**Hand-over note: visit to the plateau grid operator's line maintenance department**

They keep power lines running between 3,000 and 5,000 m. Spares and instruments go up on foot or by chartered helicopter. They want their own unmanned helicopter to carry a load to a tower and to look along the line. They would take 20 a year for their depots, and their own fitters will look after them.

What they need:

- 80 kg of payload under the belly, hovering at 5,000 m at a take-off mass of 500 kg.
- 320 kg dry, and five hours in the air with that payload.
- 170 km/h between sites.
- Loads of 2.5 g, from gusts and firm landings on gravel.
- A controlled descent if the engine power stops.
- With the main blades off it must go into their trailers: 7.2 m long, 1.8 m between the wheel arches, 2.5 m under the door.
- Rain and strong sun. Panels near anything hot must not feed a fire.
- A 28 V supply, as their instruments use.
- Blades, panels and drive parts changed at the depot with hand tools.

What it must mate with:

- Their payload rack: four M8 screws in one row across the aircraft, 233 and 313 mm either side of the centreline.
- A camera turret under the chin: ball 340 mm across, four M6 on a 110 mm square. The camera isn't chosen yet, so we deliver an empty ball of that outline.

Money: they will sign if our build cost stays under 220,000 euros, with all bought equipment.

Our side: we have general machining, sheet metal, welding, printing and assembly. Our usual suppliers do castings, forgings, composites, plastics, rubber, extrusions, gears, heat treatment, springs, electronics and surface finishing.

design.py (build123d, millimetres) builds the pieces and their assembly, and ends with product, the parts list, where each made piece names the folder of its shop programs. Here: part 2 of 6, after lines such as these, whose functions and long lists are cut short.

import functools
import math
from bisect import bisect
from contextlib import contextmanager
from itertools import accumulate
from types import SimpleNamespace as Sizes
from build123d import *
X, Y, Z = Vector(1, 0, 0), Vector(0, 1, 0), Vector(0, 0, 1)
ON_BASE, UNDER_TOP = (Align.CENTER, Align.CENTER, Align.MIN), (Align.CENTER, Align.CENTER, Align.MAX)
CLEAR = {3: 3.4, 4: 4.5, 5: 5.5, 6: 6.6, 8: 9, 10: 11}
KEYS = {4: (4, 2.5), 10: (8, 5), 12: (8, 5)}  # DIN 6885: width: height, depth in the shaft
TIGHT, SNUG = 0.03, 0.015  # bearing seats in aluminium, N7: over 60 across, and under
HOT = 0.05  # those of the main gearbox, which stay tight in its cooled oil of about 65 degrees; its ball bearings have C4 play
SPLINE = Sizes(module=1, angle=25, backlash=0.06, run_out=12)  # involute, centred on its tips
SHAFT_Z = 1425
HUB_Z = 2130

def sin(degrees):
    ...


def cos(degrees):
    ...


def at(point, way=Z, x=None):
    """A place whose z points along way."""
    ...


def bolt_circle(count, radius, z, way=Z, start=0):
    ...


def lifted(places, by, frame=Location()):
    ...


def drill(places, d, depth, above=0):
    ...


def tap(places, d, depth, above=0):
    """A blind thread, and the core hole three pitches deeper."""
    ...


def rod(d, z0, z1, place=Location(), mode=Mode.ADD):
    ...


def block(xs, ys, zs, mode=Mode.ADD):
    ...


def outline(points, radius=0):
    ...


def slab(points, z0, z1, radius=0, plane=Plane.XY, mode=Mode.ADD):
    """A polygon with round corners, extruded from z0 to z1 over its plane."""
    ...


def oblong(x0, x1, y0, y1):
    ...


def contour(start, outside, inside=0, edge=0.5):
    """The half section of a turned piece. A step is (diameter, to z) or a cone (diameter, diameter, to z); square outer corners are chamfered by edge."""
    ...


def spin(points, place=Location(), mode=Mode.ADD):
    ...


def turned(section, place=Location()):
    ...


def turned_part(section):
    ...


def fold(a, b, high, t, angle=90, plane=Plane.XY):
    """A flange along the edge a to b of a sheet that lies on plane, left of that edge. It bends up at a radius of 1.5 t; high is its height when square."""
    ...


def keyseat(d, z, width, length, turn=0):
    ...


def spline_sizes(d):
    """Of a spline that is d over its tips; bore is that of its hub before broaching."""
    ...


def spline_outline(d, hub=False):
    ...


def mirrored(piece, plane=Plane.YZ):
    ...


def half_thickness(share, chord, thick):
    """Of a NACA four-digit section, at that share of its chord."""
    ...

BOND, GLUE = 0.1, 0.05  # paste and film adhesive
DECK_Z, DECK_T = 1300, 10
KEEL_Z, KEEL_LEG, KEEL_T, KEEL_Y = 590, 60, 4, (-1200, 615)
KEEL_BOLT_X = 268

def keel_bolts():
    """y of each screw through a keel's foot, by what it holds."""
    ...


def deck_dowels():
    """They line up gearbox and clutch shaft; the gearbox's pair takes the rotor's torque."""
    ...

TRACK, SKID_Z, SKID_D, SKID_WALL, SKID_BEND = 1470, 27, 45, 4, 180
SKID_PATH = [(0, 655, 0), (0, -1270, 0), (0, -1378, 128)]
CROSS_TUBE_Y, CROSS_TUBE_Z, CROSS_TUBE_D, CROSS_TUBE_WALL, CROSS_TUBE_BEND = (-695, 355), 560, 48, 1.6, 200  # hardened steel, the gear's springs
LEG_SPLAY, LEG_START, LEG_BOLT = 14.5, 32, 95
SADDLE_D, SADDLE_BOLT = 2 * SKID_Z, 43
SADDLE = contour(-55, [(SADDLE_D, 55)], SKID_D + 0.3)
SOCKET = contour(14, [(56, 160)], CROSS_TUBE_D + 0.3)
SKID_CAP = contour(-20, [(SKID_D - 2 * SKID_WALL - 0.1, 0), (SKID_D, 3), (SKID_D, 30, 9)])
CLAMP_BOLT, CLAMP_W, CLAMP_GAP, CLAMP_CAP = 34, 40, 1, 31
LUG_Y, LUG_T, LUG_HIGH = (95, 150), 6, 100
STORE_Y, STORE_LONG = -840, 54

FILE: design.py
WICK, WICK_STRAND = [(5, 282), (11, 298), (4, 325)], (2.4, 70, 10)  # cable with its ferrule; diameter, length and splay of its two ends
STORE = [(-25, 0), (-25, -75), (-66, -118), (-66, -134), (62, -134), (62, -118), (55, -110), (55, -30), (24, 0)]


def bent_tube(path, radius, d, wall):
    with BuildLine() as centre:
        FilletPolyline(*path, radius=radius)
    with BuildSketch(Plane(path[0], z_dir=Vector(path[1]) - Vector(path[0]))) as ring:
        Circle(d / 2)
        Circle(d / 2 - wall, mode=Mode.SUBTRACT)
    sweep(ring.sketch, centre.wire())


def cross_tube_path():
    high = CROSS_TUBE_Z - SKID_Z
    half = [(TRACK / 2 - LEG_START * sin(LEG_SPLAY), 0, LEG_START * cos(LEG_SPLAY)), (TRACK / 2 - high * sin(LEG_SPLAY) / cos(LEG_SPLAY), 0, high)]
    return [*half, *((-x, y, z) for x, y, z in half[::-1])]


def leg_place(side):
    """On the skid's axis, z up the leg."""
    return Pos(side * TRACK / 2, 0, 0) * Rot(0, -side * LEG_SPLAY, 0)


def make_skid():
    with BuildPart() as part:
        bent_tube(SKID_PATH, SKID_BEND, SKID_D, SKID_WALL)
        drill([at((SKID_D, y + s * SADDLE_BOLT, 0), X) for y in CROSS_TUBE_Y for s in (-1, 1)], CLEAR[6], 2 * SKID_D)
    return part.part


def make_cross_tube():
    with BuildPart() as part:
        bent_tube(cross_tube_path(), CROSS_TUBE_BEND, CROSS_TUBE_D, CROSS_TUBE_WALL)
        drill([leg_place(s) * at((0, CROSS_TUBE_D, LEG_BOLT), Y) for s in (-1, 1)], CLEAR[6], 2 * CROSS_TUBE_D)
    return part.part


def make_skid_saddle():
    with BuildPart() as part:
        turned(SADDLE)
        drill([at((SADDLE_D, 0, s * SADDLE_BOLT), X) for s in (-1, 1)], CLEAR[6], 2 * SADDLE_D)
    return part.part


def make_leg_socket():
    with BuildPart() as part:
        turned(SOCKET)
        drill([at((0, SADDLE_D, 0), Y)], SADDLE_D, 2 * SADDLE_D)
        drill([at((0, SADDLE_D, LEG_BOLT), Y)], CLEAR[6], 2 * SADDLE_D)
    return part.part


def make_skid_cap():
    return turned_part(SKID_CAP)


def make_wheel_lug():
    """Two of these on each skid take the axle of a ground handling wheel."""
    with BuildPart() as part:
        slab([(-17, 8), (17, 8), (25, 45), (25, LUG_HIGH), (-25, LUG_HIGH), (-25, 45)], 0, LUG_T, 4)
        rod(SKID_D, 0, LUG_T, mode=Mode.SUBTRACT)
        slab(oblong(-15, 15, LUG_HIGH - 52, LUG_HIGH - 12), 0, LUG_T, 6, mode=Mode.SUBTRACT)
    return part.part


def clamp_half(top):
    z0, z1 = (CLAMP_GAP / 2, KEEL_Z - CROSS_TUBE_Z) if top else (-CLAMP_CAP, -CLAMP_GAP / 2)
    with BuildPart() as part:
        block((-CLAMP_W / 2, CLAMP_W / 2), (-CLAMP_BOLT - 11, CLAMP_BOLT + 11), (z0, z1))
        drill([at((CLAMP_W / 2, 0, 0), X)], CROSS_TUBE_D, CLAMP_W)
        drill([Pos(0, s * CLAMP_BOLT, z1) for s in (-1, 1)], 8 if top else CLEAR[8], z1 - z0)
    return part.part


def make_clamp_block():
    return clamp_half(True)


def make_clamp_cap():
    return clamp_half(False)


def make_store_bracket():
    """Its foot takes a payload rack."""
    with BuildPart() as part:
        slab(STORE, -STORE_LONG / 2, STORE_LONG / 2, 7)
        slab([(15 + 30 * sin(60 * k), -72 + 36 * cos(60 * k)) for k in range(6)], -STORE_LONG / 2, STORE_LONG / 2, 10, mode=Mode.SUBTRACT)
        tap([at((0, 0, y - STORE_Y), Y) for y in keel_bolts()["store"]], 8, 18)
        tap([at((x, STORE[3][1], 0), -Y) for x in (-35, 45)], 8, 14)
    return part.part


# ---------------------------------------------------------------- Engine and belt
ENGINE_Z, PULLEY_Y, PULLEY_D = 940, (660, 785), 180
BEARER_Y, BEARER_BOLT_X, BEARER = (190, 490), 70, (580, 30, 20)
MOUNT_D, MOUNT_HIGH = 50, 60
BEARER_Z = KEEL_Z + KEEL_T + MOUNT_HIGH
GROOVES = [sum(PULLEY_Y) / 2 + 15 * (k - 3.5) for k in range(8)]  # ISO 4183 SPA; eight XPA ribs are rated 96 kW
GROOVE_TOP, GROOVE_ROOT, GROOVE_DEEP = 12.7, 4.4, 12
FLANGE_BOLT_R = 37.5  # the engine's flange: six M8 on 75, spigot 47
LOWER_PULLEY = contour(PULLEY_Y[0], [(PULLEY_D, PULLEY_Y[1])], [(47, 674), (146, PULLEY_Y[1])])
UPPER_PULLEY = contour(PULLEY_Y[0], [(PULLEY_D, PULLEY_Y[1])], [(146, 692), (72, 700), (80 - TIGHT, 744), (146, PULLEY_Y[1])])
PULLEY_HOLES = (12, 63, 15)  # count, radius, diameter
CLUTCH_SHAFT = contour(311, [(35, 640), (46, 700), (40, 803), (35, 834), (25, 868)], 17)
CLUTCH_THREAD = (35, 1.5, 822, 834)
CLUTCH_SPACER = contour(744, [(46, 805)], 40.1)
PEDESTAL_Y, PEDESTAL_T, PEDESTAL_BOLT_X, PEDESTAL_PIN_X = (627.5, 817.5), 25, 70, 36
JACK_BOLT_X, JACK_BOLT_Y = (-210, -95), (850, 895)
# The belt is 12 slack with the idler drawn back, taut 17 short of where it is drawn, and stretched 0.6 % there. The rest of the stroke takes up 1.9 % more
IDLER_D, IDLER_X, IDLER_Z, JACK_RANGE, BELT_BACK = 180, -110, 1190, (-55, 35), 3
IDLER_HUB_Y, IDLER_HUB_D, IDLER_RIM, IDLER_WEB = (700, 745), 56, 4, 6
IDLER = contour(PULLEY_Y[0], [(IDLER_D, PULLEY_Y[1])], [(IDLER_D - 2 * IDLER_RIM, IDLER_HUB_Y[0]), (42 - SNUG, IDLER_HUB_Y[0] + 12), (37, IDLER_HUB_Y[1] - 12),
                                                       (42 - SNUG, IDLER_HUB_Y[1]), (IDLER_D - 2 * IDLER_RIM, PULLEY_Y[1])])
KEEPER_D, KEEPER_GAP, KEEPER_T, KEEPER_SCREW_Z, KEEPER_Y = 12, 3, 15, (1054, 1092), PEDESTAL_Y[1] + PEDESTAL_T / 2
SHIELD_W, SHIELD_Z, SHIELD_T, SHIELD_FLANGE = 240, 822, 0.8, 25
SHIELD_SCREW_X, SHIELD_SCREW_Z, SHIELD_EDGE = 94, 843, 11  # in the engine's rear face; the sheet round a screw
LAGGING, LAGGING_PLAY = 10, 1.5  # the blankets round turbine and silencer, and their room over flanges and weld beads
PROP_Z, PROP_T, PROP_BOLT_Y, BUFFER = (1040, 1085), 24, (535, 592), (50, 25)
# A stub on the lower pulley runs in a bearing 6005 in the keeper plate, so that the belt pulls between two bearings
PULLEY_STUB = contour(671, [(46.95, 674), (96, 684), (52, 31, KEEPER_Y), (25, KEEPER_Y + 12)])
FREEWHEEL_Y, FREEWHEEL_FACES, FREEWHEEL_BOLT_R, FREEWHEEL_KEY_R = (700, 722), (692, 744), 51, 35.5  # CSK 40 PP
TURBO_Y, TURBO_AXIS_Y, TURBO_Z, TURBO_BOLT_X, OUTLET_BOLT_X = (530, 668), 597, 740, 88, 36
TURBINE, TURBO_OUTLET = (104, 52), (96, 12, 58)  # its housing, and the flange behind it
COMPRESSOR_X, AIR_STUB_X, FILTER_X, CHARGE_Y, CHARGE_Z = (36, 62), 80, 64, 556, 792  # it draws through the filter on its axis, and delivers by an elbow on its scroll
SILENCER_D, SILENCER_LONG, SILENCER_Y, SILENCER_WALL, EXHAUST_D, EXHAUST_WALL = 120, 300, 770, 1, 40, 1.5
TAIL_PIPE, TAIL_PIPE_BEND, EXHAUST_FLANGE_T = [(-100, 0, 0), (-240, 0, 0), (-240, 40, -140)], 80, 6
RADIATOR_Y, RADIATOR = 110, (660, 60, 215)


def along_boom(y=0, z=SHAFT_Z):
    """A place on a lengthwise axis: its z points aft."""
    return at((0, y, z), Y, X)


def groove(z, deep=GROOVE_DEEP):
    r, root = PULLEY_D / 2, GROOVE_TOP + (GROOVE_ROOT - GROOVE_TOP) * deep / GROOVE_DEEP
    return [(r, z - GROOVE_TOP / 2), (r - deep, z - root / 2), (r - deep, z + root / 2), (r, z + GROOVE_TOP / 2)]


def pulley(section):
    turned(section)
    for z in GROOVES:
        spin(groove(z), mode=Mode.SUBTRACT)


def make_lower_pulley():
    with BuildPart() as part:
        pulley(LOWER_PULLEY)
        drill(bolt_circle(6, FLANGE_BOLT_R, PULLEY_Y[0], -Z), CLEAR[8], 14)
    return part.part


def make_pulley_stub():
    with BuildPart() as part:
        turned(PULLEY_STUB)
        drill(bolt_circle(6, FLANGE_BOLT_R, PULLEY_STUB.start, -Z), CLEAR[8], 14)
    return part.part


def freewheel_faces():
    return [at((0, 0, z), Z * s, X) for z, s in zip(FREEWHEEL_FACES, (-1, 1))]


def make_upper_pulley():
    with BuildPart() as part:
        pulley(UPPER_PULLEY)
        block((0, FREEWHEEL_KEY_R + KEYS[10][0] + 0.3), (-5, 5), FREEWHEEL_FACES, Mode.SUBTRACT)
        tap([face * p for face in freewheel_faces() for p in bolt_circle(6, FREEWHEEL_BOLT_R, 0)], 4, 11)
        drill(bolt_circle(*PULLEY_HOLES[:2], FREEWHEEL_FACES[1], start=15), PULLEY_HOLES[2], FREEWHEEL_FACES[1] - FREEWHEEL_FACES[0])
    return part.part


def make_freewheel_retainer():
    return retainer(114, 72, FREEWHEEL_BOLT_R)


def make_idler():
    with BuildPart() as part:
        turned(IDLER)
        for y, s in zip(IDLER_HUB_Y, (-1, 1)):
            spin(oblong(IDLER_HUB_D / 2, IDLER_D / 2 - IDLER_RIM, y, (sum(IDLER_HUB_Y) + s * IDLER_WEB) / 2), mode=Mode.SUBTRACT)
    return part.part


def make_clutch_spacer():
    return turned_part(CLUTCH_SPACER)


# Keys in each shaft: diameter there, station, width, length, turn
SHAFT_KEYS = {"Clutch shaft": [(35, 330, 10, 32, 0), (35, 330, 10, 32, 180), (40, FREEWHEEL_Y[1], 12, 40, 0)], "Main pinion": [(35, 286, 10, 32, 0), (35, 286, 10, 32, 180)],
              "Tail output shaft": [(18, 172, 4, 32, 0)]}


def make_clutch_shaft():
    with BuildPart() as part:
        turned(CLUTCH_SHAFT)
        for key in SHAFT_KEYS["Clutch shaft"]:
            keyseat(*key)
        drill([cross_pin(COUPLING_Y[0] - COUPLING_PIN)], COUPLING_PIN_D, 40)
    return part.part


def make_pedestal():
    foot, half = DECK_Z - SHAFT_Z, PEDESTAL_T / 2
    with BuildPart() as part:
        with BuildSketch():
            with BuildLine():
                crown = CenterArc((0, 0), 48, 20, 140)
                Polyline(crown @ 1, (-86, foot + 25), (-86, foot), (86, foot), (86, foot + 25), crown @ 0)
            make_face()
        extrude(amount=half, both=True)
        slab([(-56, foot + 14), (56, foot + 14), (36, -54), (-36, -54)], -half, half, 10, mode=Mode.SUBTRACT)
        drill([Pos(0, 0, half)], 64, PEDESTAL_T)
        drill([Pos(0, 0, half)], 72 - TIGHT, 17)  # bearing 6207
        tap([at((s * PEDESTAL_BOLT_X, foot, 0), -Y) for s in (-1, 1)], 10, 23)
        drill([at((s * PEDESTAL_PIN_X, foot, 0), -Y) for s in (-1, 1)], DOWEL, 14)
    return part.part


def make_engine_bearer():
    with BuildPart() as part:
        Box(*BEARER, align=ON_BASE)
        drill([Pos(s * x, 0, BEARER[2]) for x in (BEARER_BOLT_X, KEEL_BOLT_X) for s in (-1, 1)], CLEAR[10], BEARER[2])
    return part.part


def prop_screws(z):
    return [Pos(0, y, z) for y in PROP_BOLT_Y]


def buffer_places():
    return [Pos(0, y, DECK_Z - DECK_T - BUFFER[1]) for y in PEDESTAL_Y]


def make_belt_prop():
    """Stands on the engine inside the belt and carries the outboard bearing. It bears under both pedestals through rubber buffers, so the engine stays sprung all round."""
    (z0, z1), top, front = PROP_Z, buffer_places()[0].position.Z, PROP_BOLT_Y[0] - 15
    a, b, c, d = (y + s * PEDESTAL_T / 2 for y in PEDESTAL_Y for s in (-1, 1))
    with BuildPart() as part:
        with BuildSketch() as side:
            Polygon((front, z0), (d, z0), (d, top), (c, top), (c, z1), (b, z1), (b, top), (a, top), (a, z1), (front, z1), align=None)
            fillet([v for v in side.vertices() if abs(v.Y - z1) < 0.01 and v.X > front + 1], 10.5)
        extrude(Plane.YZ.location * side.sketch, PROP_T / 2, both=True)
        drill(prop_screws(z1), CLEAR[10], z1 - z0)
        tap(buffer_places(), 8, 18)
        tap([along_boom(KEEPER_Y, z) for z in KEEPER_SCREW_Z], 8, 16)
    return part.part


def keeper_places():
    """Two bars under the lower pulley hold the slack belt in its grooves."""
    radius = PULLEY_D / 2 + BELT_BACK + KEEPER_GAP + KEEPER_D / 2
    return [along_boom(KEEPER_Y, ENGINE_Z) * Rot(0, 0, turn) * Pos(radius, 0, 0) for turn in (45, 135)]


def keeper_screws():
    return lifted([*keeper_places(), *(along_boom(KEEPER_Y, z) for z in KEEPER_SCREW_Z)], KEEPER_T)


def make_belt_keeper():
    with BuildPart() as part:
        rod(KEEPER_D, PULLEY_Y[0] - KEEPER_Y, 0)
        tap([Pos()], 6, 16)
    return part.part


def make_keeper_plate():
    half, (_, seat, wide) = [(12, ENGINE_Z - KEEPER_SCREW_Z[1] - 12), (12, -50), (34, -16), (34, 18), (88, 72), (72, 88), (18, 34)], BEARINGS["6005"]
    holes = lifted(keeper_screws(), 0, along_boom(KEEPER_Y, ENGINE_Z).inverse())
    with BuildPart() as part:
        slab([*half, *((-x, y) for x, y in half[::-1])], 0, KEEPER_T, 8.5)
        drill([at((0, 0, 0), -Z)], seat - SNUG, wide)
        drill([at((0, 0, 0), -Z)], seat - 5, KEEPER_T)
        drill(holes[:2], CLEAR[6], KEEPER_T)
        drill(holes[2:], CLEAR[8], KEEPER_T)
    return part.part


def shield_screws(z=SHIELD_SCREW_Z):
    return [at((s * SHIELD_SCREW_X, TURBO_Y[0], z), Y) for s in (-1, 1)]


def make_heat_shield():
    """A tray under the belt. It hangs on crankcase and keeper plate, clear of the exhaust, with air on both its faces."""
    sheet, bend, keeper = Plane.XY.offset(SHIELD_Z), 2.5 * SHIELD_T, keeper_screws()[0].position
    half, front, rear = SHIELD_W / 2 - bend, TURBO_Y[0] + bend, keeper.Y + SHIELD_T - bend
    with BuildPart() as part:
        slab(oblong(-half, half, front, rear), 0, SHIELD_T, plane=sheet)
        fold((half, front), (half, rear), SHIELD_FLANGE, SHIELD_T, plane=sheet)
        fold((-half, rear), (-half, front), SHIELD_FLANGE, SHIELD_T, plane=sheet)
        fold((keeper.X + SHIELD_EDGE, rear), (-keeper.X - SHIELD_EDGE, rear), keeper.Z + SHIELD_EDGE - SHIELD_Z, SHIELD_T, plane=sheet)
        for x in (-SHIELD_SCREW_X, SHIELD_SCREW_X):
            fold((x - SHIELD_EDGE, front), (x + SHIELD_EDGE, front), SHIELD_SCREW_Z + SHIELD_EDGE - SHIELD_Z, SHIELD_T, plane=sheet)
        drill(lifted(shield_screws() + keeper_screws()[:2], SHIELD_T), CLEAR[6], SHIELD_T)
    return part.part


def make_exhaust_flange():
    with BuildPart() as part:
        slab(oblong(-48, 48, -29, 29), 0, EXHAUST_FLANGE_T, 20)
        drill([at((0, 0, 0), -Z)], EXHAUST_D + 0.2, EXHAUST_FLANGE_T)
        drill([at((s * OUTLET_BOLT_X, 0, 0), -Z) for s in (-1, 1)], CLEAR[8], EXHAUST_FLANGE_T)
    return part.part


def make_exhaust_stub():
    return turned_part(contour(TURBO_Y[1], [(EXHAUST_D, SILENCER_Y - 40)], EXHAUST_D - 2 * EXHAUST_WALL, 0))


def make_tail_pipe():
    with BuildPart() as part:
        bent_tube(TAIL_PIPE, TAIL_PIPE_BEND, EXHAUST_D, EXHAUST_WALL)
    return part.part


def make_silencer_shell():
    with BuildPart() as part:
        turned(contour(-SILENCER_LONG / 2, [(SILENCER_D, SILENCER_LONG / 2)], SILENCER_D - 2 * SILENCER_WALL, 0))
        drill([at((SILENCER_D / 2, 0, 0), X)], EXHAUST_D + 0.2, 10)
    return part.part


def make_silencer_lid():
    return turned_part(contour(0, [(SILENCER_D, EXHAUST_WALL)], edge=0))


def make_silencer_end():
    return turned_part(contour(0, [(SILENCER_D, EXHAUST_WALL)], EXHAUST_D + 0.2, 0))


PRESSURE_ANGLE, ADDENDUM, DEDENDUM = 25, 0.9, 1.15


def bevel(teeth, mate, module, face, shift, backlash):
    cone = module / 2 * math.hypot(teeth, mate)
    return Sizes(teeth=teeth, module=module, shift=shift, cone=cone, angle=math.degrees(math.atan2(teeth, mate)), toe=1 - face / cone,
                 tip=module * (ADDENDUM + shift), root=-module * (DEDENDUM - shift), backlash=backlash)


def on_cone(gear, share, high):
    """Diameter and distance from the apex of a point so high over the pitch cone, at that share of the cone's length."""
    return 2 * share * (gear.cone * sin(gear.angle) + high * cos(gear.angle)), share * (gear.cone * cos(gear.angle) - high * sin(gear.angle))


def gap_flank(gear, count=7):
    """(half width, height over the pitch cone) of a tooth gap at the heel, from the root to past the tip."""
    r = gear.cone * sin(gear.angle) / cos(gear.angle)
    base, involute = r * cos(PRESSURE_ANGLE), lambda a: math.tan(a) - a
    half = (gear.module * (math.pi / 4 - gear.shift * math.tan(math.radians(PRESSURE_ANGLE))) + gear.backlash / 4) / r - involute(math.radians(PRESSURE_ANGLE))
    radii = [r + gear.root + (gear.tip + 0.25 * gear.module - gear.root) * k / (count - 1) for k in range(count)]
    turns = [half + involute(math.acos(min(base / s, 1))) for s in radii]
    return [(s * math.sin(a), s * math.cos(a) - r) for s, a in zip(radii, turns)]


def cut_teeth(gear):
    """The apex is the origin; the first gap lies toward +x."""
    line, sections = Vector(sin(gear.angle), 0, cos(gear.angle)), []
    for share in (gear.toe - 0.12, 1.08):
        flank = [(share * high, share * half) for half, high in gap_flank(gear)]
        over = flank[-1][0] + share * gear.module / 2
        with BuildSketch(Plane(line * gear.cone * share, Y.cross(line), line)) as gap:
            with BuildLine():
                a, b = Spline(*flank), Spline(*((u, -v) for u, v in flank))
                Line(a @ 0, b @ 0)
                Polyline(a @ 1, (over, flank[-1][1]), (over, -flank[-1][1]), b @ 1)
            make_face()
        sections.append(gap.sketch.face())
    gap = loft(sections, ruled=True, mode=Mode.PRIVATE)
    with PolarLocations(0, gear.teeth):
        add(gap, mode=Mode.SUBTRACT)


def gear_blank(gear, shaft, bore=0, dish=0):
    """Tip cone and back cone, then the steps of the shaft. With a bore, the toe is dished square to the teeth, to the depth dish."""
    (d0, z0), (d1, z1), (d2, z2), (d3, z3) = (on_cone(gear, s, h) for s, h in ((gear.toe, gear.tip), (1, gear.tip), (1, gear.root - 2), (gear.toe, gear.root - dish)))
    return contour(z0, [(d0, d1, z1), (d1, d2, z2), *((d or d2, z) for d, z in shaft)], [(d0 - 1, d3, z3), (bore, shaft[-1][1])] if bore else 0)


WHEEL, PINION = bevel(43, 11, 6, 38, -0.25, 0.6), bevel(11, 43, 6, 38, 0.25, 0.6)  # 9.5 to 1 with the engine's own reduction
TAIL_WHEEL, TAIL_PINION = bevel(17, 13, 4, 12, 0, 0.24), bevel(13, 17, 4, 12, 0, 0.24)

# ---------------------------------------------------------------- Main gearbox; turned pieces are dimensioned by their height or station in the aircraft
CASE_Z, CASE_BORE, CASE_WALL, CASE_BOLT_R, CASE_FACE, CARTRIDGE_SEAT = (1308, 1490), 266, 6, 141, 160, 90
MAST_BORE = 26  # it opens into the sump, and a cap closes it at the top
MAST = contour(1311, [(40, 1328), (45, 1341), (50, 1400), (54, 1545), (54, 58, 1555), (58, 1565), (50, 1606), (49.8, 2060), (45, 2163), (35, 2190)], MAST_BORE)
MAST_SPLINES = [(50, 1341, 1383), (45, 2163, 2095)]  # diameter, open end, end at the run-out
MAST_PIN_Z, MAST_PIN = 2181.6, 5  # keeps the rotor nut on
WHEEL_SHIM, PLAY_SHIM, PINION_SHIM = (50, 62, 1), (60, 75, 1), 0.5  # picked at assembly for backlash, end play and tooth contact
WHEEL_BLANK, WHEEL_BOLT_R = gear_blank(WHEEL, [(0, 58)], 130, 8), 78
WHEEL_CARRIER = contour(1340, [(56, 1344), (72, 1355), (180, 1367), (129.96, 1373), (72, 1399)], [(spline_sizes(50).bore, 1385), (50.02, 1399)])
CARRIER_HOLES = (8, 50, 22)  # count, radius, diameter
PINION_BLANK = gear_blank(PINION, [(50, 140), (40.02, 234), (40, 246), (35, 305)])
PINION_THREAD = (40, 1.5, 234, 246)
SUMP = contour(DECK_Z, [(298, CASE_Z[0]), (CASE_BORE - 0.1, 1311), (96, 1340)], [(0, 1306), (66, 1324 - PLAY_SHIM[2]), (75 - HOT, 1340)])
DOWEL, SLIP, SUMP_DOWEL_R = 8, 0.03, 142
COVER_TOP, COVER_FLANGE, GUIDE_BOLT_R = 1600, 1502, 52
GEARBOX_COVER = contour(1486, [(CASE_BORE - 0.1, CASE_Z[1]), (298, COVER_FLANGE), (186, 122, 1555), (122, COVER_TOP)],
                        [(184, 100, 1555), (90 - HOT, 1585), (66, 1592), (72, COVER_TOP)])
CARTRIDGE = contour(140, [(CARTRIDGE_SEAT - 0.06, CASE_FACE + PINION_SHIM), (130, 172), (96, 244)], [(68 - HOT, 159), (61, 215), (68 - HOT, 244)])
CARTRIDGE_BOLT_R, CAP_BOLT_R = 56, 41
SEAL_CAP = contour(239, [(67.85, 244), (96, 256)], [(62, 247), (44, 249), (52, 256)])
# Fittings M12: turn, height. Oil stands to the sight glass, where the teeth and the pinion's bearings dip; a pump sends it through the cooler to a jet at the mesh
CASE_FITTINGS = {"Chip detector": (240, 1325), "Sight glass": (0, 1400), "Rotor speed pickup": (180, 1390), "Oil temperature sensor": (150, 1360),
                 "Oil outlet with strainer": (300, 1325), "Oil jet": (150, 1440)}
BREATHER_AT = Pos(0, -112, COVER_FLANGE)


def run_outs():
    """The groove behind each spline of the mast, in which the hob runs out."""
    grooves = []
    for d, start, end in MAST_SPLINES:
        way, root = math.copysign(1, end - start), spline_sizes(d).root / 2 - 0.05
        grooves.append([(d / 2, end), (root, end + 2 * way), (root, end + (SPLINE.run_out - 3) * way), (d / 2, end + SPLINE.run_out * way)])
    return grooves

def make_mast():
    with BuildPart() as part:
        turned(MAST)
        for (d, start, _), groove in zip(MAST_SPLINES, run_outs()):
            spin(groove, mode=Mode.SUBTRACT)
            with BuildSketch(Plane.XY.offset(start)) as gaps:
                Circle(d)
                add(outline(spline_outline(d)), mode=Mode.SUBTRACT)
            extrude(gaps.sketch, (groove[1][1] + groove[2][1]) / 2 - start, dir=Z, mode=Mode.SUBTRACT)
        drill([ROTOR.inverse() * collar_bolt()], COLLAR_BOLT, 2 * COLLAR_FLAT)
        drill([cross_pin(MAST_PIN_Z)], MAST_PIN, 40)
    return part.part


def make_main_wheel():
    with BuildPart() as part:
        turned(WHEEL_BLANK)
        cut_teeth(WHEEL)
        drill(bolt_circle(8, WHEEL_BOLT_R, WHEEL_BLANK.end), 10, 25)
    return part.part


def make_wheel_carrier():
    with BuildPart() as part:
        turned(WHEEL_CARRIER)
        slab(spline_outline(50, hub=True), WHEEL_CARRIER.start, WHEEL_CARRIER.end, mode=Mode.SUBTRACT)
        drill(bolt_circle(*CARRIER_HOLES[:2], WHEEL_CARRIER.end, start=22.5 - ROTOR_TURN), CARRIER_HOLES[2], WHEEL_CARRIER.end - WHEEL_CARRIER.start)
        drill(bolt_circle(8, WHEEL_BOLT_R, SHAFT_Z - WHEEL_BLANK.end, start=-ROTOR_TURN), CLEAR[10], 12)
    return part.part


def make_main_pinion():
    with BuildPart() as part:
        turned(PINION_BLANK)
        cut_teeth(PINION)
        for key in SHAFT_KEYS["Main pinion"]:
            keyseat(*key)
    return part.part


def case_fitting_place(name):
    turn, z = CASE_FITTINGS[name]
    return Rot(0, 0, turn) * at((CASE_BORE / 2 + CASE_WALL, 0, z), X)


def make_gear_case(stock=0):
    """stock: what the mill leaves in both bores."""
    with BuildPart() as part:
        with BuildSketch(Plane.XY.offset(CASE_Z[0])) as plan:
            Circle(CASE_BORE / 2 + CASE_WALL)
            with PolarLocations(CASE_BOLT_R, 12, 15):
                Circle(9)
            with Locations((0, CASE_FACE - 30)):
                Rectangle(132, 60)
            fillet([v for v in plan.vertices() if abs(math.hypot(v.X, v.Y) - CASE_BORE / 2 - CASE_WALL) < 0.01 and abs(v.Y) > 1], 11)
            Circle(CASE_BORE / 2 - stock, mode=Mode.SUBTRACT)
        extrude(amount=CASE_Z[1] - CASE_Z[0])
        drill([along_boom(CASE_FACE)], CARTRIDGE_SEAT - 2 * stock, 45)
        tap(lifted(bolt_circle(6, CARTRIDGE_BOLT_R, CASE_FACE), 0, along_boom()), 8, 16)
        tap(bolt_circle(12, CASE_BOLT_R, CASE_Z[1], Z, 15), 8, 16)
        tap(bolt_circle(12, CASE_BOLT_R, CASE_Z[0], -Z, 15), 8, 20)
        drill([case_fitting_place(name) for name in CASE_FITTINGS], 12, 2 * CASE_WALL)
    return part.part


def make_sump():
    with BuildPart() as part:
        turned(SUMP)
        drill(bolt_circle(12, CASE_BOLT_R, DECK_Z, -Z, 15), CLEAR[8], CASE_Z[0] - DECK_Z)
        drill(lifted(deck_dowels()["gearbox"], -DECK_Z), DOWEL + SLIP, CASE_Z[0] - DECK_Z)
    return part.part


def lug_screws():
    return [Rot(0, 0, turn) * Pos(SERVO_R - BALLS[8].half - LUG[0] / 2, s * LUG_BOLT, COVER_FLANGE) for turn in SERVO_TURNS for s in (-1, 1)]


def make_gearbox_cover():
    with BuildPart() as part:
        turned(GEARBOX_COVER)
        drill(bolt_circle(12, CASE_BOLT_R, COVER_FLANGE, Z, 15), CLEAR[8], COVER_FLANGE - CASE_Z[1])
        tap(bolt_circle(6, GUIDE_BOLT_R, COVER_TOP), 6, 14)
        tap(lug_screws(), 6, 10)
        drill([BREATHER_AT], 12, COVER_FLANGE - GEARBOX_COVER.start)
    return part.part


def make_pinion_cartridge():
    with BuildPart() as part:
        turned(CARTRIDGE)
        drill(bolt_circle(6, CARTRIDGE_BOLT_R, CASE_FACE, -Z), CLEAR[8], 12)
        tap(bolt_circle(4, CAP_BOLT_R, CARTRIDGE.end, start=45), 5, 10)
    return part.part


def make_pinion_shim():
    with BuildPart() as part:
        turned(contour(0, [(130, PINION_SHIM)], CARTRIDGE_SEAT + 0.5, 0))
        drill(bolt_circle(6, CARTRIDGE_BOLT_R, PINION_SHIM), CLEAR[8], PINION_SHIM)
    return part.part


def make_seal_cap():
    with BuildPart() as part:
        turned(SEAL_CAP)
        drill(bolt_circle(4, CAP_BOLT_R, SEAL_CAP.end, start=45), CLEAR[5], SEAL_CAP.end - CARTRIDGE.end)
    return part.part


# ---------------------------------------------------------------- Swashplate
# Spherical eyes: bore, ball, half length over its collars, collar, the eye's diameter and width, and its reach to the end of the shank
HIGH_ANGLE = "8 high-angle"  # on the main horns, which flap, lag and pitch at once
BALLS = {8: Sizes(bore=8, ball=17, half=9, collar=10.4, eye=24, wide=8, reach=36), 5: Sizes(bore=5, ball=11, half=6, collar=6.6, eye=16, wide=5, reach=27),
         HIGH_ANGLE: Sizes(bore=8, ball=20, half=12, collar=10.4, eye=27, wide=8, reach=36)}
SWASH_Z, SWASH_TOP, LINK_LEVEL, SERVO_LEVEL = 1905, 18, 8, -36
LINK_R, HORN_BALL_R, SERVO_R, SERVO_TURNS, SERVO_FOOT_Z = 130, 133, 125, (90, 210, 330), 1530
LUG, LUG_BOLT = (20, 64, 12), 23  # thickness, length, height of its foot
SWASH_GUIDE = contour(COVER_TOP, [(120, COVER_TOP + 8), (59.94, 1965)], 55)  # 2.6 clear of the mast, which bends 1.5 before a blade is on its stop
GUIDE_DRAIN = 4  # through the guide's flange, for the rain that runs down the mast onto its seal
SERVO_STROKE = 35  # 20 of collective and 15 of cyclic, each way
STILL_BOLT_R, TURNING_BOLT_R, RETAINER_T = 50, 76, 3
SCISSORS_TURN, STAY_TURN = -30, 270  # from the first blade; from +x
SCISSORS_ROOT, SCISSORS_DROP, SCISSORS_LINK, SCISSORS_W, SCISSORS_PIN = 50, 7, 80, 28, 6
GUIDE_COLLAR_BORE, COLLAR_WALL, COLLAR_FLAT, COLLAR_BOLT = 60, 11, 35, 8  # a fitted bolt through the mast drives the upper scissors
DOG, DOG_TURNS = (5.5, 2), (90, 180, 270)  # dog points that enter the guide hold the lower ones
SCISSORS_ARM = math.hypot(SERVO_R - SCISSORS_ROOT, SCISSORS_DROP)


def scissors_frames():
    """Of the stay and of the driving scissors: on the mast's axis, level with the ball, z toward the collar."""
    return Pos(0, 0, SWASH_Z + SERVO_LEVEL) * Rot(0, 0, STAY_TURN) * Rot(180, 0, 0), Pos(0, 0, SWASH_Z + LINK_LEVEL) * ROTOR * Rot(0, 0, SCISSORS_TURN)


def collar_places():
    return lifted(scissors_frames(), SCISSORS_LINK + SCISSORS_DROP)


def collar_bolt():
    return collar_places()[1] * at((0, COLLAR_FLAT, 0), Y)


def dog_screws(radius):
    return [Rot(0, 0, turn) * at((radius, 0, 0), X) for turn in DOG_TURNS]


def make_swash_guide():
    with BuildPart() as part:
        turned(SWASH_GUIDE)
        drill(bolt_circle(6, GUIDE_BOLT_R, COVER_TOP, -Z), CLEAR[6], 8)
        drill(lifted(dog_screws(GUIDE_COLLAR_BORE / 2), 0, collar_places()[0]), DOG[0], 5)
        rim = max(r for r, _ in SWASH_GUIDE.outside)
        drill([along_boom(rim, COVER_TOP + GUIDE_DRAIN)], GUIDE_DRAIN, rim)
    return part.part


def make_servo_lug():
    (t, long, foot), high = LUG, SERVO_FOOT_Z - COVER_FLANGE
    with BuildPart() as part:
        with BuildSketch() as side:
            Rectangle(long, foot, align=(Align.CENTER, Align.MIN))
            Rectangle(22, high, align=(Align.CENTER, Align.MIN))
            fillet([v for v in side.vertices() if abs(v.Y - foot) < 0.01 and abs(v.X) < 12], 5.5)
            with Locations((0, high)):
                Circle(11)
        extrude(amount=t)
        drill([Pos(0, high, t)], 8, t)
        drill([at((s * LUG_BOLT, 0, t / 2), -Y) for s in (-1, 1)], CLEAR[6], foot)
    return part.part


def star(d, arms, level):
    """A ring's disc with arms (turn, radius of the ball), each tapped in its end."""
    with BuildSketch(Plane.XY.offset(level - 10)) as plan:
        Circle(d / 2)
        for turn, radius in arms:
            Rectangle(radius - BALLS[8].half, 20, rotation=turn, align=(Align.MIN, Align.CENTER))
        fillet([v for v in plan.vertices() if abs(math.hypot(v.X, v.Y) - d / 2) < 0.01 and abs(v.Y) > 0.01], 11)
    extrude(plan.sketch, 20)
    tap([Rot(0, 0, turn) * at((radius - BALLS[8].half, 0, level), X) for turn, radius in arms], 8, 20)


def make_still_ring():
    with BuildPart() as part:
        star(124, [(turn, SERVO_R) for turn in (*SERVO_TURNS, STAY_TURN)], SERVO_LEVEL)
        rod(118, SERVO_LEVEL, SWASH_TOP - 16)
        rod(110, 0, SWASH_TOP)  # bearing 61822
        drill([Pos(0, 0, SWASH_TOP)], 84, 70)
        drill([Pos(0, 0, SWASH_TOP)], 90, 2 * SWASH_TOP)  # spherical bearing GE 60
        tap(bolt_circle(6, STILL_BOLT_R, SWASH_TOP), 4, 11)
    return part.part


def make_turning_ring():
    with BuildPart() as part:
        star(164, [(SCISSORS_TURN, SERVO_R), *((MAIN.horn_turn + 120 * k, LINK_R) for k in range(3))], LINK_LEVEL)
        drill([Pos(0, 0, SWASH_TOP)], 134, 20)
        drill([Pos(0, 0, SWASH_TOP)], 140, 16)  # bearing 61822
        tap(bolt_circle(6, TURNING_BOLT_R, SWASH_TOP), 4, 11)
    return part.part


def retainer(outside, inside, bolt_r):
    with BuildPart() as part:
        turned(contour(0, [(outside, RETAINER_T)], inside, 0))
        drill(bolt_circle(6, bolt_r, RETAINER_T), CLEAR[4], RETAINER_T)
    return part.part


def make_inner_retainer():
    return retainer(118, 84, STILL_BOLT_R)


def make_outer_retainer():
    return retainer(164, 134, TURNING_BOLT_R)


def scissors_collar(bore):
    with BuildSketch() as plan:
        Circle(bore / 2 + COLLAR_WALL)
        Rectangle(SCISSORS_ROOT + 7, SCISSORS_W, align=(Align.MIN, Align.CENTER))
        fillet([v for v in plan.vertices() if 0 < v.X < SCISSORS_ROOT], 3.5)
        Circle(bore / 2, mode=Mode.SUBTRACT)
    extrude(plan.sketch, 8, both=True)
    drill([at((SCISSORS_ROOT, SCISSORS_W / 2, 0), Y)], SCISSORS_PIN, SCISSORS_W)


def make_mast_collar():
    with BuildPart() as part:
        scissors_collar(49.85)
        Box(200, 2 * COLLAR_FLAT, 20, mode=Mode.INTERSECT)
        drill([at((0, COLLAR_FLAT, 0), Y)], COLLAR_BOLT, 2 * COLLAR_FLAT)
    return part.part


def make_guide_collar():
    with BuildPart() as part:
        scissors_collar(GUIDE_COLLAR_BORE)
        drill(dog_screws(GUIDE_COLLAR_BORE / 2 + COLLAR_WALL), 8, COLLAR_WALL + 2)
    return part.part


def make_scissors_arm():
    half = SCISSORS_W / 2 + 0.1
    with BuildPart() as part:
        slab(oblong(-7, SCISSORS_ARM + 7, -22, 22), -6, 6, 2)
        for xs in ((-20, 16), (SCISSORS_ARM - 16, SCISSORS_ARM + 20)):
            slab(oblong(*xs, -half, half), -6, 6, 4.5, mode=Mode.SUBTRACT)
        drill([at((x, 22, 0), Y) for x in (0, SCISSORS_ARM)], SCISSORS_PIN + 0.05, 44)
    return part.part


def make_scissors_link():
    with BuildPart() as part:
        slab(oblong(-7, SCISSORS_LINK, -SCISSORS_W / 2, SCISSORS_W / 2), -5, 5)
        rod(SCISSORS_W, -5, 5, Pos(SCISSORS_LINK, 0, 0))
        drill([Pos(SCISSORS_LINK, 0, 5)], 21 - TIGHT, 10)
        drill([at((0, SCISSORS_W / 2, 0), Y)], SCISSORS_PIN, SCISSORS_W)
    return part.part


# ---------------------------------------------------------------- Rotors. A blade lies along x with its leading edge toward +y
ROTOR_TURN, CONING, TAIL_TURN, ROTOR_R = 55, 3, 88, 3550
ROTOR, INPUT = Rot(0, 0, ROTOR_TURN), at((0, 0, SHAFT_Z), Y, Z)
FLAP_R, LAG_R, FLAP_RANGE, LAG_RANGE, TEETER_RANGE = 72, 122, (-5, 20), 8, 10
HUB_T, HUB_ARM_W, HUB_EAR, HEEL, LINK_W, LINK_T, LINK_NOSE, HINGE_PIN = 70, 102, 32, 32, 62, 62, 30, 35
# Each hinge carries its blade's 53 kN on two greased needle bearings F-3526 in the steel flap link, behind sealing rings and thrust washers
NEEDLES, HINGE_SEAL, HINGE_WASHER, GREASE_WAY = (42, 26), 4, (38, 62, 1.5), 3
NEEDLE_SEAT = NEEDLES[0] - 0.02  # N6
LINK_END = 50  # the height of the flap link's heel, and the width of its nose
HINGE_GAP = HINGE_WASHER[2] + 0.25
CHEEK_TOP, DAMPER_T, DAMPER_BORE, DAMPER_FLAT, DAMPER_SCREWS = 44.5, 13, 25, 10, [(-38, -11), (-38, 11)]
STOP_LAND, FLAP_LOCK, LAG_LOCK, LOCK_PIN_Y, LOCK_PIN_Z = 6, 6, (5, 60), 42, 38.5
FORK_FLOOR = LINK_NOSE * cos(LAG_RANGE) + (LINK_END / 2 - STOP_LAND) * sin(LAG_RANGE)
SPANWISE = at((0, 0, 0), X, Y)
# Stations count from the lag pin on the main rotor
# A blade is an extruded spar with a steel rod in its nose (main) or a solid nose (tail) and, bonded behind it, two thin skins on foam. It balances and turns at its quarter chord
# The extrusion is straight, so the blade has none of a moulded blade's twist
MAIN = Sizes(name="Main", pitch=7, mouth=52, seat=54, shoulder=124, collar=5, shim=(42, 2.5), root=195, bolts=225, end=249, tip=ROTOR_R - LAG_R, inner="6007", thrust="81207", outer="6206", nut=27,
             barrel=76, fork=102, flats=40, gap=44, bolt=12, bolt_y=23, pad=(77, 117, 31), horn_screw=8, horn_t=20, horn_turn=52, ball=HIGH_ANGLE,
             chord=170, lead=42.5, thick=0.12, wall=1.8, cell=(17.5, 73.2), lap=(62, 75), skin=0.5, cuff=(36, 274, 770), feather=[(50, 3.5), (0, 1)], cap=30, drain=4, weight=(12, 30, 45))
TAIL = Sizes(name="Tail", pitch=-6, mouth=22, seat=24, shoulder=56, collar=3, shim=(21, 1.5), root=97, bolts=116, end=129, tip=600, inner="61904", thrust="81104", outer="6202", nut=14,
             barrel=46, fork=60, flats=25, gap=22, bolt=6, bolt_y=13, pad=(37, 56, 20.5), horn_screw=4, horn_t=12, horn_turn=90, ball=5,
             chord=90, lead=22.5, thick=0.12, wall=1.3, cell=(22, 39), lap=(33, 40.5), skin=0.3, cuff=(19.5, 134, 200), feather=[(0, 2)], cap=12, drain=2.5, weight=(5, 10, 16))
NOSE_ROD, NOSE_ROD_AT, NOSE_ROD_PLAY = 9.5, 10.8, 0.3  # its diameter, and its station behind the nose
FINGER_FROM, FINGER_W, FINGER_AT = 450, 20, 50  # a main cuff narrows from here to a round end of this width, so far behind the nose
FITTED = {6: (5, 10, 4.5, 9.5), 8: (6, 13, 5.5, 11), 12: (10, 18, 9, 16)}  # shoulder screws ISO 7379 by shank: thread, head, its height, length of thread
TAIL_LINK_R, YOKE_BLOCK, TEETER_PIN, TEETER_BUSH = 46, (40, 38, 30), 8, (10, 9.5, 15, 1)  # the bush: outside, length, flange, its thickness
# Bearings: bore, outside, width, grams, kind
BEARINGS = {"6004": (20, 42, 12), "6005": (25, 47, 12), "6007": (35, 62, 14, 155, "sealed ball bearing"), "6009": (45, 75, 16, 245, "ball bearing"), "6202": (15, 35, 11),
            "6206": (30, 62, 16, 200, "sealed ball bearing"), "6207": (35, 72, 17, 290, "sealed ball bearing"), "6210": (50, 90, 20, 460, "sealed ball bearing"),
            "61822": (110, 140, 16, 500, "sealed thin-section ball bearing"), "61904": (20, 37, 9, 38, "sealed ball bearing"), "32008": (40, 68, 19, 270, "tapered roller bearing"),
            "81104": (20, 35, 10, 37, "roller thrust bearing"), "81207": (35, 62, 18, 210, "roller thrust bearing")}


def grip_stack(r):
    """Stations of thrust collar, first ring, outer bearing, second ring and nut. The nut clamps them on a step of the journal, and no ball or roller feels it."""
    return list(accumulate((r.shoulder + BEARINGS[r.thrust][2], r.collar, r.shim[1], BEARINGS[r.outer][2], r.shim[1])))


def journal(r):
    step, *_, ring, nut = grip_stack(r)
    return [(BEARINGS[r.inner][0], step), (BEARINGS[r.outer][0], ring - 0.5), (r.nut, nut + r.nut + 1)]


SPINDLE = contour(-LINK_W / 2, [(109, 50), (43, MAIN.seat), *journal(MAIN)])
FLAP_PIN = contour(-HUB_ARM_W / 2, [(HINGE_PIN, HUB_ARM_W / 2)], edge=1)
LAG_PIN = contour(-CHEEK_TOP, [(HINGE_PIN, CHEEK_TOP), (DAMPER_BORE, CHEEK_TOP + DAMPER_T)], edge=1)
YOKE_HALF = [(50, 20), (25, TAIL.seat), *journal(TAIL)]
YOKE = contour(-YOKE_HALF[-1][1], [*((d, -z) for (d, _), (_, z) in zip(YOKE_HALF[::-1], YOKE_HALF[-2::-1])), *YOKE_HALF])
# At rest the toes of all three flap links press on the greased droop ring, and hold the blades level, 100 over the tail rotor's disc. A sinking blade pushes the ring with its
# toe's tip and the rising ones with their toes' roots, so their weight centres it. In flight the ring floats aside, and lets each blade in turn flap down to its heel;
# the flight computer keeps the blades from flapping more than 2 degrees below level over the tail. The ring is listed as centred
TOE, RING_FLOAT = (18, 60), 6  # length, and depth under the flap pin
DROOP_RING = contour(2069, [(2 * FLAP_R, HUB_Z - HUB_T / 2 - 0.3)], 112)
HUB_SEAT = contour(2060, [(64, 130, 2066), (130, DROOP_RING.start), (112 - 2 * RING_FLOAT, HUB_Z - HUB_T / 2)], 45.05)
HUB_WASHER = contour(HUB_Z + HUB_T / 2, [(66, HUB_Z + HUB_T / 2 + 6)], 35.5)


def make_hub(broached=True):
    floor, half, relief = FLAP_R - HEEL, LINK_W / 2 + HINGE_GAP, 8.2
    with BuildPart() as part:
        with BuildSketch() as plan:
            for k in range(3):
                Rectangle(FLAP_R + HUB_EAR, HUB_ARM_W, rotation=120 * k, align=(Align.MIN, Align.CENTER))
            fillet(plan.vertices(), 14)
            with PolarLocations(floor, 3):
                Rectangle(80, 2 * half, align=(Align.MIN, Align.CENTER), mode=Mode.SUBTRACT)
                with Locations((0, half - relief), (0, relief - half)):
                    Circle(relief, mode=Mode.SUBTRACT)
            add(outline(spline_outline(45, hub=True)), mode=Mode.SUBTRACT) if broached else Circle(spline_sizes(45).bore / 2, mode=Mode.SUBTRACT)
        extrude(amount=HUB_T / 2, both=True)
        drill([Rot(0, 0, 120 * k) * at((FLAP_R, HUB_ARM_W / 2, 0), Y) for k in range(3)], HINGE_PIN, HUB_ARM_W)
        drill([Rot(0, 0, 120 * k) * Pos(FLAP_R, LOCK_PIN_Y, HUB_T / 2) for k in range(3)], FLAP_LOCK, HUB_T)
    return part.part


def make_hub_seat():
    return turned_part(HUB_SEAT)


def make_droop_ring():
    return turned_part(DROOP_RING)


def make_hub_washer():
    return turned_part(HUB_WASHER)


def heel():
    """(x, z) down the flap link's heel; its lowest stretch lies flat on the hub at full droop."""
    low, high = ((LINK_END / 2 * sin(abs(a)) - HEEL) / cos(a) for a in FLAP_RANGE)
    return [(high, LINK_END / 2), (low + STOP_LAND * sin(FLAP_RANGE[0]), STOP_LAND - LINK_END / 2), (low, -LINK_END / 2)]


def make_flap_link():
    """Its toe meets the droop ring, and its heel the hub as flap stop; the lands of its nose are the lag stops."""
    half, lag = LINK_T / 2, LAG_R - FLAP_R
    nose = lag + LINK_NOSE
    with BuildPart() as part:
        slab([(nose, -half), (nose, half), (0, half), *heel(), (0, -half)], -LINK_W / 2, LINK_W / 2, plane=Plane.XZ)
        block((0, TOE[0]), (-LINK_W / 2, LINK_W / 2), (-TOE[1], -half))
        for s in (-1, 1):
            land = [(nose, s * (LINK_END / 2 - STOP_LAND)), (nose - STOP_LAND * sin(LAG_RANGE), s * LINK_END / 2)]
            slab([*land, (lag, s * LINK_W / 2), (nose, s * LINK_W / 2)], -half, half, mode=Mode.SUBTRACT)
        drill([at((0, LINK_W / 2, 0), Y)], NEEDLE_SEAT, LINK_W)
        drill([Pos(lag, 0, half)], NEEDLE_SEAT, LINK_T)
        tap([Pos(lag + x, y, half) for x, y in DAMPER_SCREWS], 5, 7)
    return part.part


def hinge_pin(section, lock, lock_d):
    """Case-hardened and ground as the needles' raceway. Grease from the nipple in its end comes out between the bearings."""
    turned(section)
    tap([at((0, 0, section.start), -Z)], 6, 8)
    drill([at((0, 0, section.start), -Z)], 5, GREASE_WAY - section.start)
    drill([at((0, HINGE_PIN / 2, 0), Y)], GREASE_WAY, HINGE_PIN / 2)
    drill([at((0, HINGE_PIN / 2, lock), Y)], lock_d, HINGE_PIN)


def make_flap_pin():
    with BuildPart() as part:
        hinge_pin(FLAP_PIN, LOCK_PIN_Y, FLAP_LOCK)
    return part.part


def make_lag_pin():
    """Its flat turns the damper's hub."""
    with BuildPart() as part:
        hinge_pin(LAG_PIN, LOCK_PIN_Z, LAG_LOCK[0])
        block((DAMPER_FLAT, HINGE_PIN), (-HINGE_PIN, HINGE_PIN), (CHEEK_TOP, LAG_PIN.end), Mode.SUBTRACT)
    return part.part


def make_spindle():
    with BuildPart() as part:
        turned(SPINDLE, SPANWISE)
        with BuildSketch():
            SlotCenterPoint((SPINDLE.end, 0), (0.5, 0), LINK_W)
        extrude(amount=CHEEK_TOP, both=True, mode=Mode.INTERSECT)
        block((-LINK_W, FORK_FLOOR), (-LINK_W, LINK_W), (-LINK_T / 2 - HINGE_GAP, LINK_T / 2 + HINGE_GAP), Mode.SUBTRACT)
        drill([Pos(0, 0, CHEEK_TOP)], HINGE_PIN, 2 * CHEEK_TOP)
        drill([at((0, LINK_W / 2, LOCK_PIN_Z), Y)], LAG_LOCK[0], LINK_W)
    return part.part


def grip_section(r):
    shaft, bore, wide, *_ = BEARINGS[r.inner]
    return contour(r.mouth, [(r.barrel, r.root - 25), (r.barrel, r.fork, r.root + 5), (r.fork, r.end)],
                   [(bore - SNUG, r.seat + wide), (bore - 5, r.seat + wide + 2), (shaft + 2, r.shoulder), (BEARINGS[r.outer][1], r.end)])


def blade_bolts(r, z):
    return [Pos(r.bolts, s * r.bolt_y, z) for s in (-1, 1)]


def horn_screws(r, y):
    return [at((x, y, 0), Y) for x in (r.pad[0] + r.horn_screw + 1, r.pad[1] - r.horn_screw - 1)]


def grip(r):
    wide, half, corner = (-r.fork, r.fork), r.horn_t / 2 + 0.12, r.horn_t / 4 + 0.2
    with BuildPart() as part:
        turned(grip_section(r), SPANWISE)
        block((0, r.end), wide, (-r.flats, r.flats), Mode.INTERSECT)
        block((r.root, r.end), wide, (-r.gap / 2, r.gap / 2), Mode.SUBTRACT)
        slab(oblong(r.pad[0] - corner, r.pad[1] + corner, -half, half), -r.fork, -r.pad[2], corner, Plane.XZ, Mode.SUBTRACT)  # keys the horn
        drill(horn_screws(r, r.pad[2]), r.horn_screw, r.pad[2])
        drill(blade_bolts(r, r.fork / 2), r.bolt, r.fork)
    return part.part


def make_main_grip():
    return grip(MAIN)


def make_tail_grip():
    return grip(TAIL)


def thrust_collar(r):
    """Backs the thrust bearing over its whole face; a support ring passes the load on to the next bearing's inner ring."""
    return turned_part(contour(0, [(BEARINGS[r.thrust][1] - 1, r.collar)], BEARINGS[r.outer][0] + 0.3, 0))


def make_main_thrust_collar():
    return thrust_collar(MAIN)


def make_tail_thrust_collar():
    return thrust_collar(TAIL)


def horn_ball(r):
    """The place of the pitch link's ball on a grip; its screw points at the rotor's axis."""
    return Pos(-LAG_R, 0, 0) * Rot(0, 0, r.horn_turn) * at((HORN_BALL_R, 0, 0), X, Y) if r is MAIN else at((0, TAIL_LINK_R, 0), Y, -X)


HORN_BACK, HORN_ARM = {"Main": 59, "Tail": TAIL_LINK_R - BALLS[5].half}, 18
HORN_KNEE = (-8, 73)  # where the main horn's inner edge bends round the hub's ear


def horn(r, arm):
    (x0, x1, y), back = r.pad, HORN_BACK[r.name]
    with BuildPart() as part:
        slab([(x0, y), (x1, y), (x1, back), *arm], -r.horn_t / 2, r.horn_t / 2, r.horn_screw / 2 + 0.2)
        drill(horn_screws(r, back), CLEAR[r.horn_screw], back - y)
        drill(lifted([horn_ball(r)], -BALLS[r.ball].half), BALLS[r.ball].bore, 40, 1)
    return part.part


def make_main_horn():
    """Its arm slants outward, and clears the hub with the blade at the ends of flap, lag and pitch together."""
    pad, foot, back = horn_ball(MAIN) * Pos(0, 0, -BALLS[MAIN.ball].half), MAIN.pad[0], HORN_BACK["Main"]
    end = [tuple((pad * Pos(u, 0, -v)).position)[:2] for u, v in ((-14, 0), (11, 0), (11, HORN_ARM), (-11, HORN_ARM))]
    return horn(MAIN, [(foot, back), (HORN_KNEE[0], HORN_KNEE[1] + HORN_ARM), *end, HORN_KNEE, (foot, back - HORN_ARM)])


def make_tail_horn():
    return horn(TAIL, [(-8, HORN_BACK["Tail"]), (-8, 28), (TAIL.pad[0], 28)])


def pitch_link_ends():
    """Lower and upper ball of the first blade's link, with the rotor at 0."""
    return Rot(0, 0, MAIN.horn_turn) * at((LINK_R, 0, SWASH_Z + LINK_LEVEL), X), arm_places()[2] * horn_ball(MAIN)


def arm_places():
    """Flap link, spindle and grip of the first blade, with the rotor at 0."""
    link = Pos(FLAP_R, 0, HUB_Z) * Rot(0, -CONING, 0)
    spindle = link * Pos(LAG_R - FLAP_R, 0, 0)
    return link, spindle, spindle * Rot(MAIN.pitch, 0, 0)


def pitch_rod_section():
    low, high = pitch_link_ends()
    end = (high.position - low.position).length - BALLS[MAIN.ball].reach
    return contour(BALLS[8].reach - 14, [(8, BALLS[8].reach + 8), (12, end - 8), (8, end + 14)], edge=0.8)


def make_pitch_rod():
    return turned_part(pitch_rod_section())


def face_height(r, station):
    """Of a blade, so far behind its nose. From the skins' front edge it runs straight to the trailing edge."""
    if station <= r.lap[0]:
        return half_thickness(station / r.chord, r.chord, r.thick)
    return r.skin + GLUE + (face_height(r, r.lap[0]) - r.skin - GLUE) * (r.chord - station) / (r.chord - r.lap[0])


def under_skin(r, station):
    return r.lead - station, face_height(r, station) - r.skin - GLUE


def aerofoil(r, grow=0):
    """The section in the plane x = 0: a chain of arcs, and the straight skins."""
    upper = [(r.lead - s, face_height(r, s) + grow * (s > 0)) for s in (*(share * r.chord for share in (0, 0.008, 0.02, 0.04, 0.08, 0.13, 0.24)), r.lap[0], r.chord)]
    points = [*upper[::-1], *((y, -z) for y, z in upper[1:])]
    with BuildSketch(Plane.YZ) as sketch:
        with BuildLine():
            for k in range(1, len(points) - 2, 2):
                ThreePointArc(*points[k:k + 3])
            Polyline(points[1], points[0], points[-1], points[-2])
        make_face()
    return sketch.sketch


def cell(r, less=0):
    """The hollow of a spar."""
    front, rear = r.cell[0] + less, r.cell[1] - less
    upper = [(y, z - r.wall - less) for y, z in (*((r.lead - s, face_height(r, s)) for s in (front, (front + r.lap[0]) / 2)), under_skin(r, r.lap[0] - r.wall), under_skin(r, rear))]
    lower = [(y, -z) for y, z in upper]
    with BuildSketch(Plane.YZ) as sketch:
        with BuildLine():
            ThreePointArc(*upper[:3])
            ThreePointArc(*lower[:3])
            Polyline(*upper[2:], *lower[:1:-1])
            Line(upper[0], lower[0])
        make_face()
        fillet([v for v in sketch.vertices() if abs(v.X - upper[2][0]) > 0.01], 0.8)
    return sketch.sketch


def spar(r, x0, x1):
    extrude(aerofoil(r).moved(Pos(x0, 0, 0)), x1 - x0, dir=X)
    rebate = [(-r.chord, r.chord), (r.lead - r.lap[0], r.chord), *(under_skin(r, s) for s in r.lap)]
    slab([*rebate, *((y, -z) for y, z in rebate[::-1])], x0, x1, plane=Plane.YZ, mode=Mode.SUBTRACT)
    extrude(cell(r).moved(Pos(x0, 0, 0)), x1 - x0, dir=X, mode=Mode.SUBTRACT)


def skin_span(r):
    return (r.cap - r.tip if r is STABILISER else r.end + 5), r.tip - r.cap


def skin_edges(r, side=1):
    """Front and rear corner of a skin's outer face at its root."""
    return [Vector(skin_span(r)[0], r.lead - s, side * face_height(r, s)) for s in (r.lap[0] + 0.2, r.chord)]


def wing_skin(r):
    (x0, x1), (front, rear) = skin_span(r), skin_edges(r)
    with BuildPart() as part:
        Box(x1 - x0, (rear - front).length, r.skin, align=(Align.MIN, Align.CENTER, Align.MIN))
    return part.part


def wing_core(r):
    """Behind it the skins are closed with adhesive."""
    upper = [under_skin(r, s) for s in (r.lap[1] + GLUE, 0.92 * r.chord)]
    with BuildPart() as part:
        slab([*upper, *((y, -z) for y, z in upper[::-1])], *skin_span(r), plane=Plane.YZ)
    return part.part


def weight_place(r):
    """A screw in the spar's tip, whose length is picked to match a set of blades. In a main blade it backs up the nose rod."""
    return at((r.tip - r.cap, r.lead - NOSE_ROD_AT if r is MAIN else r.lead / 3, 0), X)


def blade(r):
    with BuildPart() as part:
        spar(r, r.root + 2, r.tip - r.cap)
        if r is MAIN:
            drill([weight_place(r)], NOSE_ROD + NOSE_ROD_PLAY, r.tip)
        tap([weight_place(r)], r.weight[0], r.weight[2])
        drill(blade_bolts(r, r.gap / 2), r.bolt, r.gap)
    return part.part


def tip_cap(r):
    with BuildPart() as part:
        loft([Pos(r.cap * x, 0, 0) * scale(aerofoil(r), size, about=(0, 0, 0), mode=Mode.PRIVATE) for x, size in ((0, 1), (0.6, 0.88), (1, 0.6))])
        extrude(cell(r, 0.25), 2 * r.cap, dir=-X)
        if r is not STABILISER:
            drill([at((r.cap, r.lead - sum(r.cell) / 2, 0), X)], r.drain, 3 * r.cap)  # throws out the rain that enters the spar at its root
    return part.part


def cuff_taper(r):
    """(station, height) along a cuff's back. Its feather says how thick it lies on the spar's crest, so far before its end."""
    _, level, end = r.cuff
    return [(level, r.gap / 2), *((end - before, r.chord * r.thick / 2 + thick) for before, thick in r.feather)]


def cuff(r):
    """The doubler that is bonded over a blade's root and fills the grip's fork."""
    half, _, end = r.cuff
    with BuildPart() as part:
        slab([(r.root + 2, 0), (end, 0), *cuff_taper(r)[::-1], (r.root + 2, r.gap / 2)], -half, half, plane=Plane.XZ)
        if r is MAIN:  # it runs out on the spar's crest, and takes up the load without a step
            with BuildSketch() as plan:
                with BuildLine():
                    point = CenterArc((end - FINGER_W / 2, r.lead - FINGER_AT), FINGER_W / 2, -85, 170)
                    Polyline(point @ 1, (FINGER_FROM, half), (r.root, half), (r.root, -half), (FINGER_FROM, -half), point @ 0)
                make_face()
            extrude(plan.sketch, r.gap, dir=Z, mode=Mode.INTERSECT)
        extrude(aerofoil(r, 0.03), end, dir=X, mode=Mode.SUBTRACT)
        drill(blade_bolts(r, r.gap / 2), r.bolt, r.gap)
    return part.part


def make_main_blade():
    return blade(MAIN)


def make_nose_rod():
    """Balances the blade and shares its pull: it is bonded with epoxy over its whole length, and runs between the cuffs as far as the grip."""
    with BuildPart() as part:
        rod(NOSE_ROD, MAIN.end + MAIN.cap - MAIN.tip, -MAIN.weight[1])
    return part.part


def make_main_skin():
    return wing_skin(MAIN)


def make_main_core():
    return wing_core(MAIN)


def make_main_tip():
    return tip_cap(MAIN)


def make_main_upper_cuff():
    return cuff(MAIN)


def make_main_lower_cuff():
    return mirrored(cuff(MAIN), Plane.XY)


def make_tail_blade():
    return blade(TAIL)


def make_tail_skin():
    return wing_skin(TAIL)


def make_tail_core():
    return wing_core(TAIL)


def make_tail_tip():
    return tip_cap(TAIL)


def make_tail_upper_cuff():
    return cuff(TAIL)


def make_tail_lower_cuff():
    return mirrored(cuff(TAIL), Plane.XY)


def make_tail_yoke():
    """The ends of its slot meet the shaft as teeter stops."""
    long, wide, high = YOKE_BLOCK
    with BuildPart() as part:
        turned(YOKE, SPANWISE)
        Box(200, wide, high, mode=Mode.INTERSECT)
        with BuildSketch():
            RectangleRounded((18 + high * sin(TEETER_RANGE)) / cos(TEETER_RANGE), 18.1 + 2 * TEETER_BUSH[3], 4.1)
        extrude(amount=high, both=True, mode=Mode.SUBTRACT)
        drill([at((0, wide / 2, 0), Y)], TEETER_BUSH[0], wide)
    return part.part
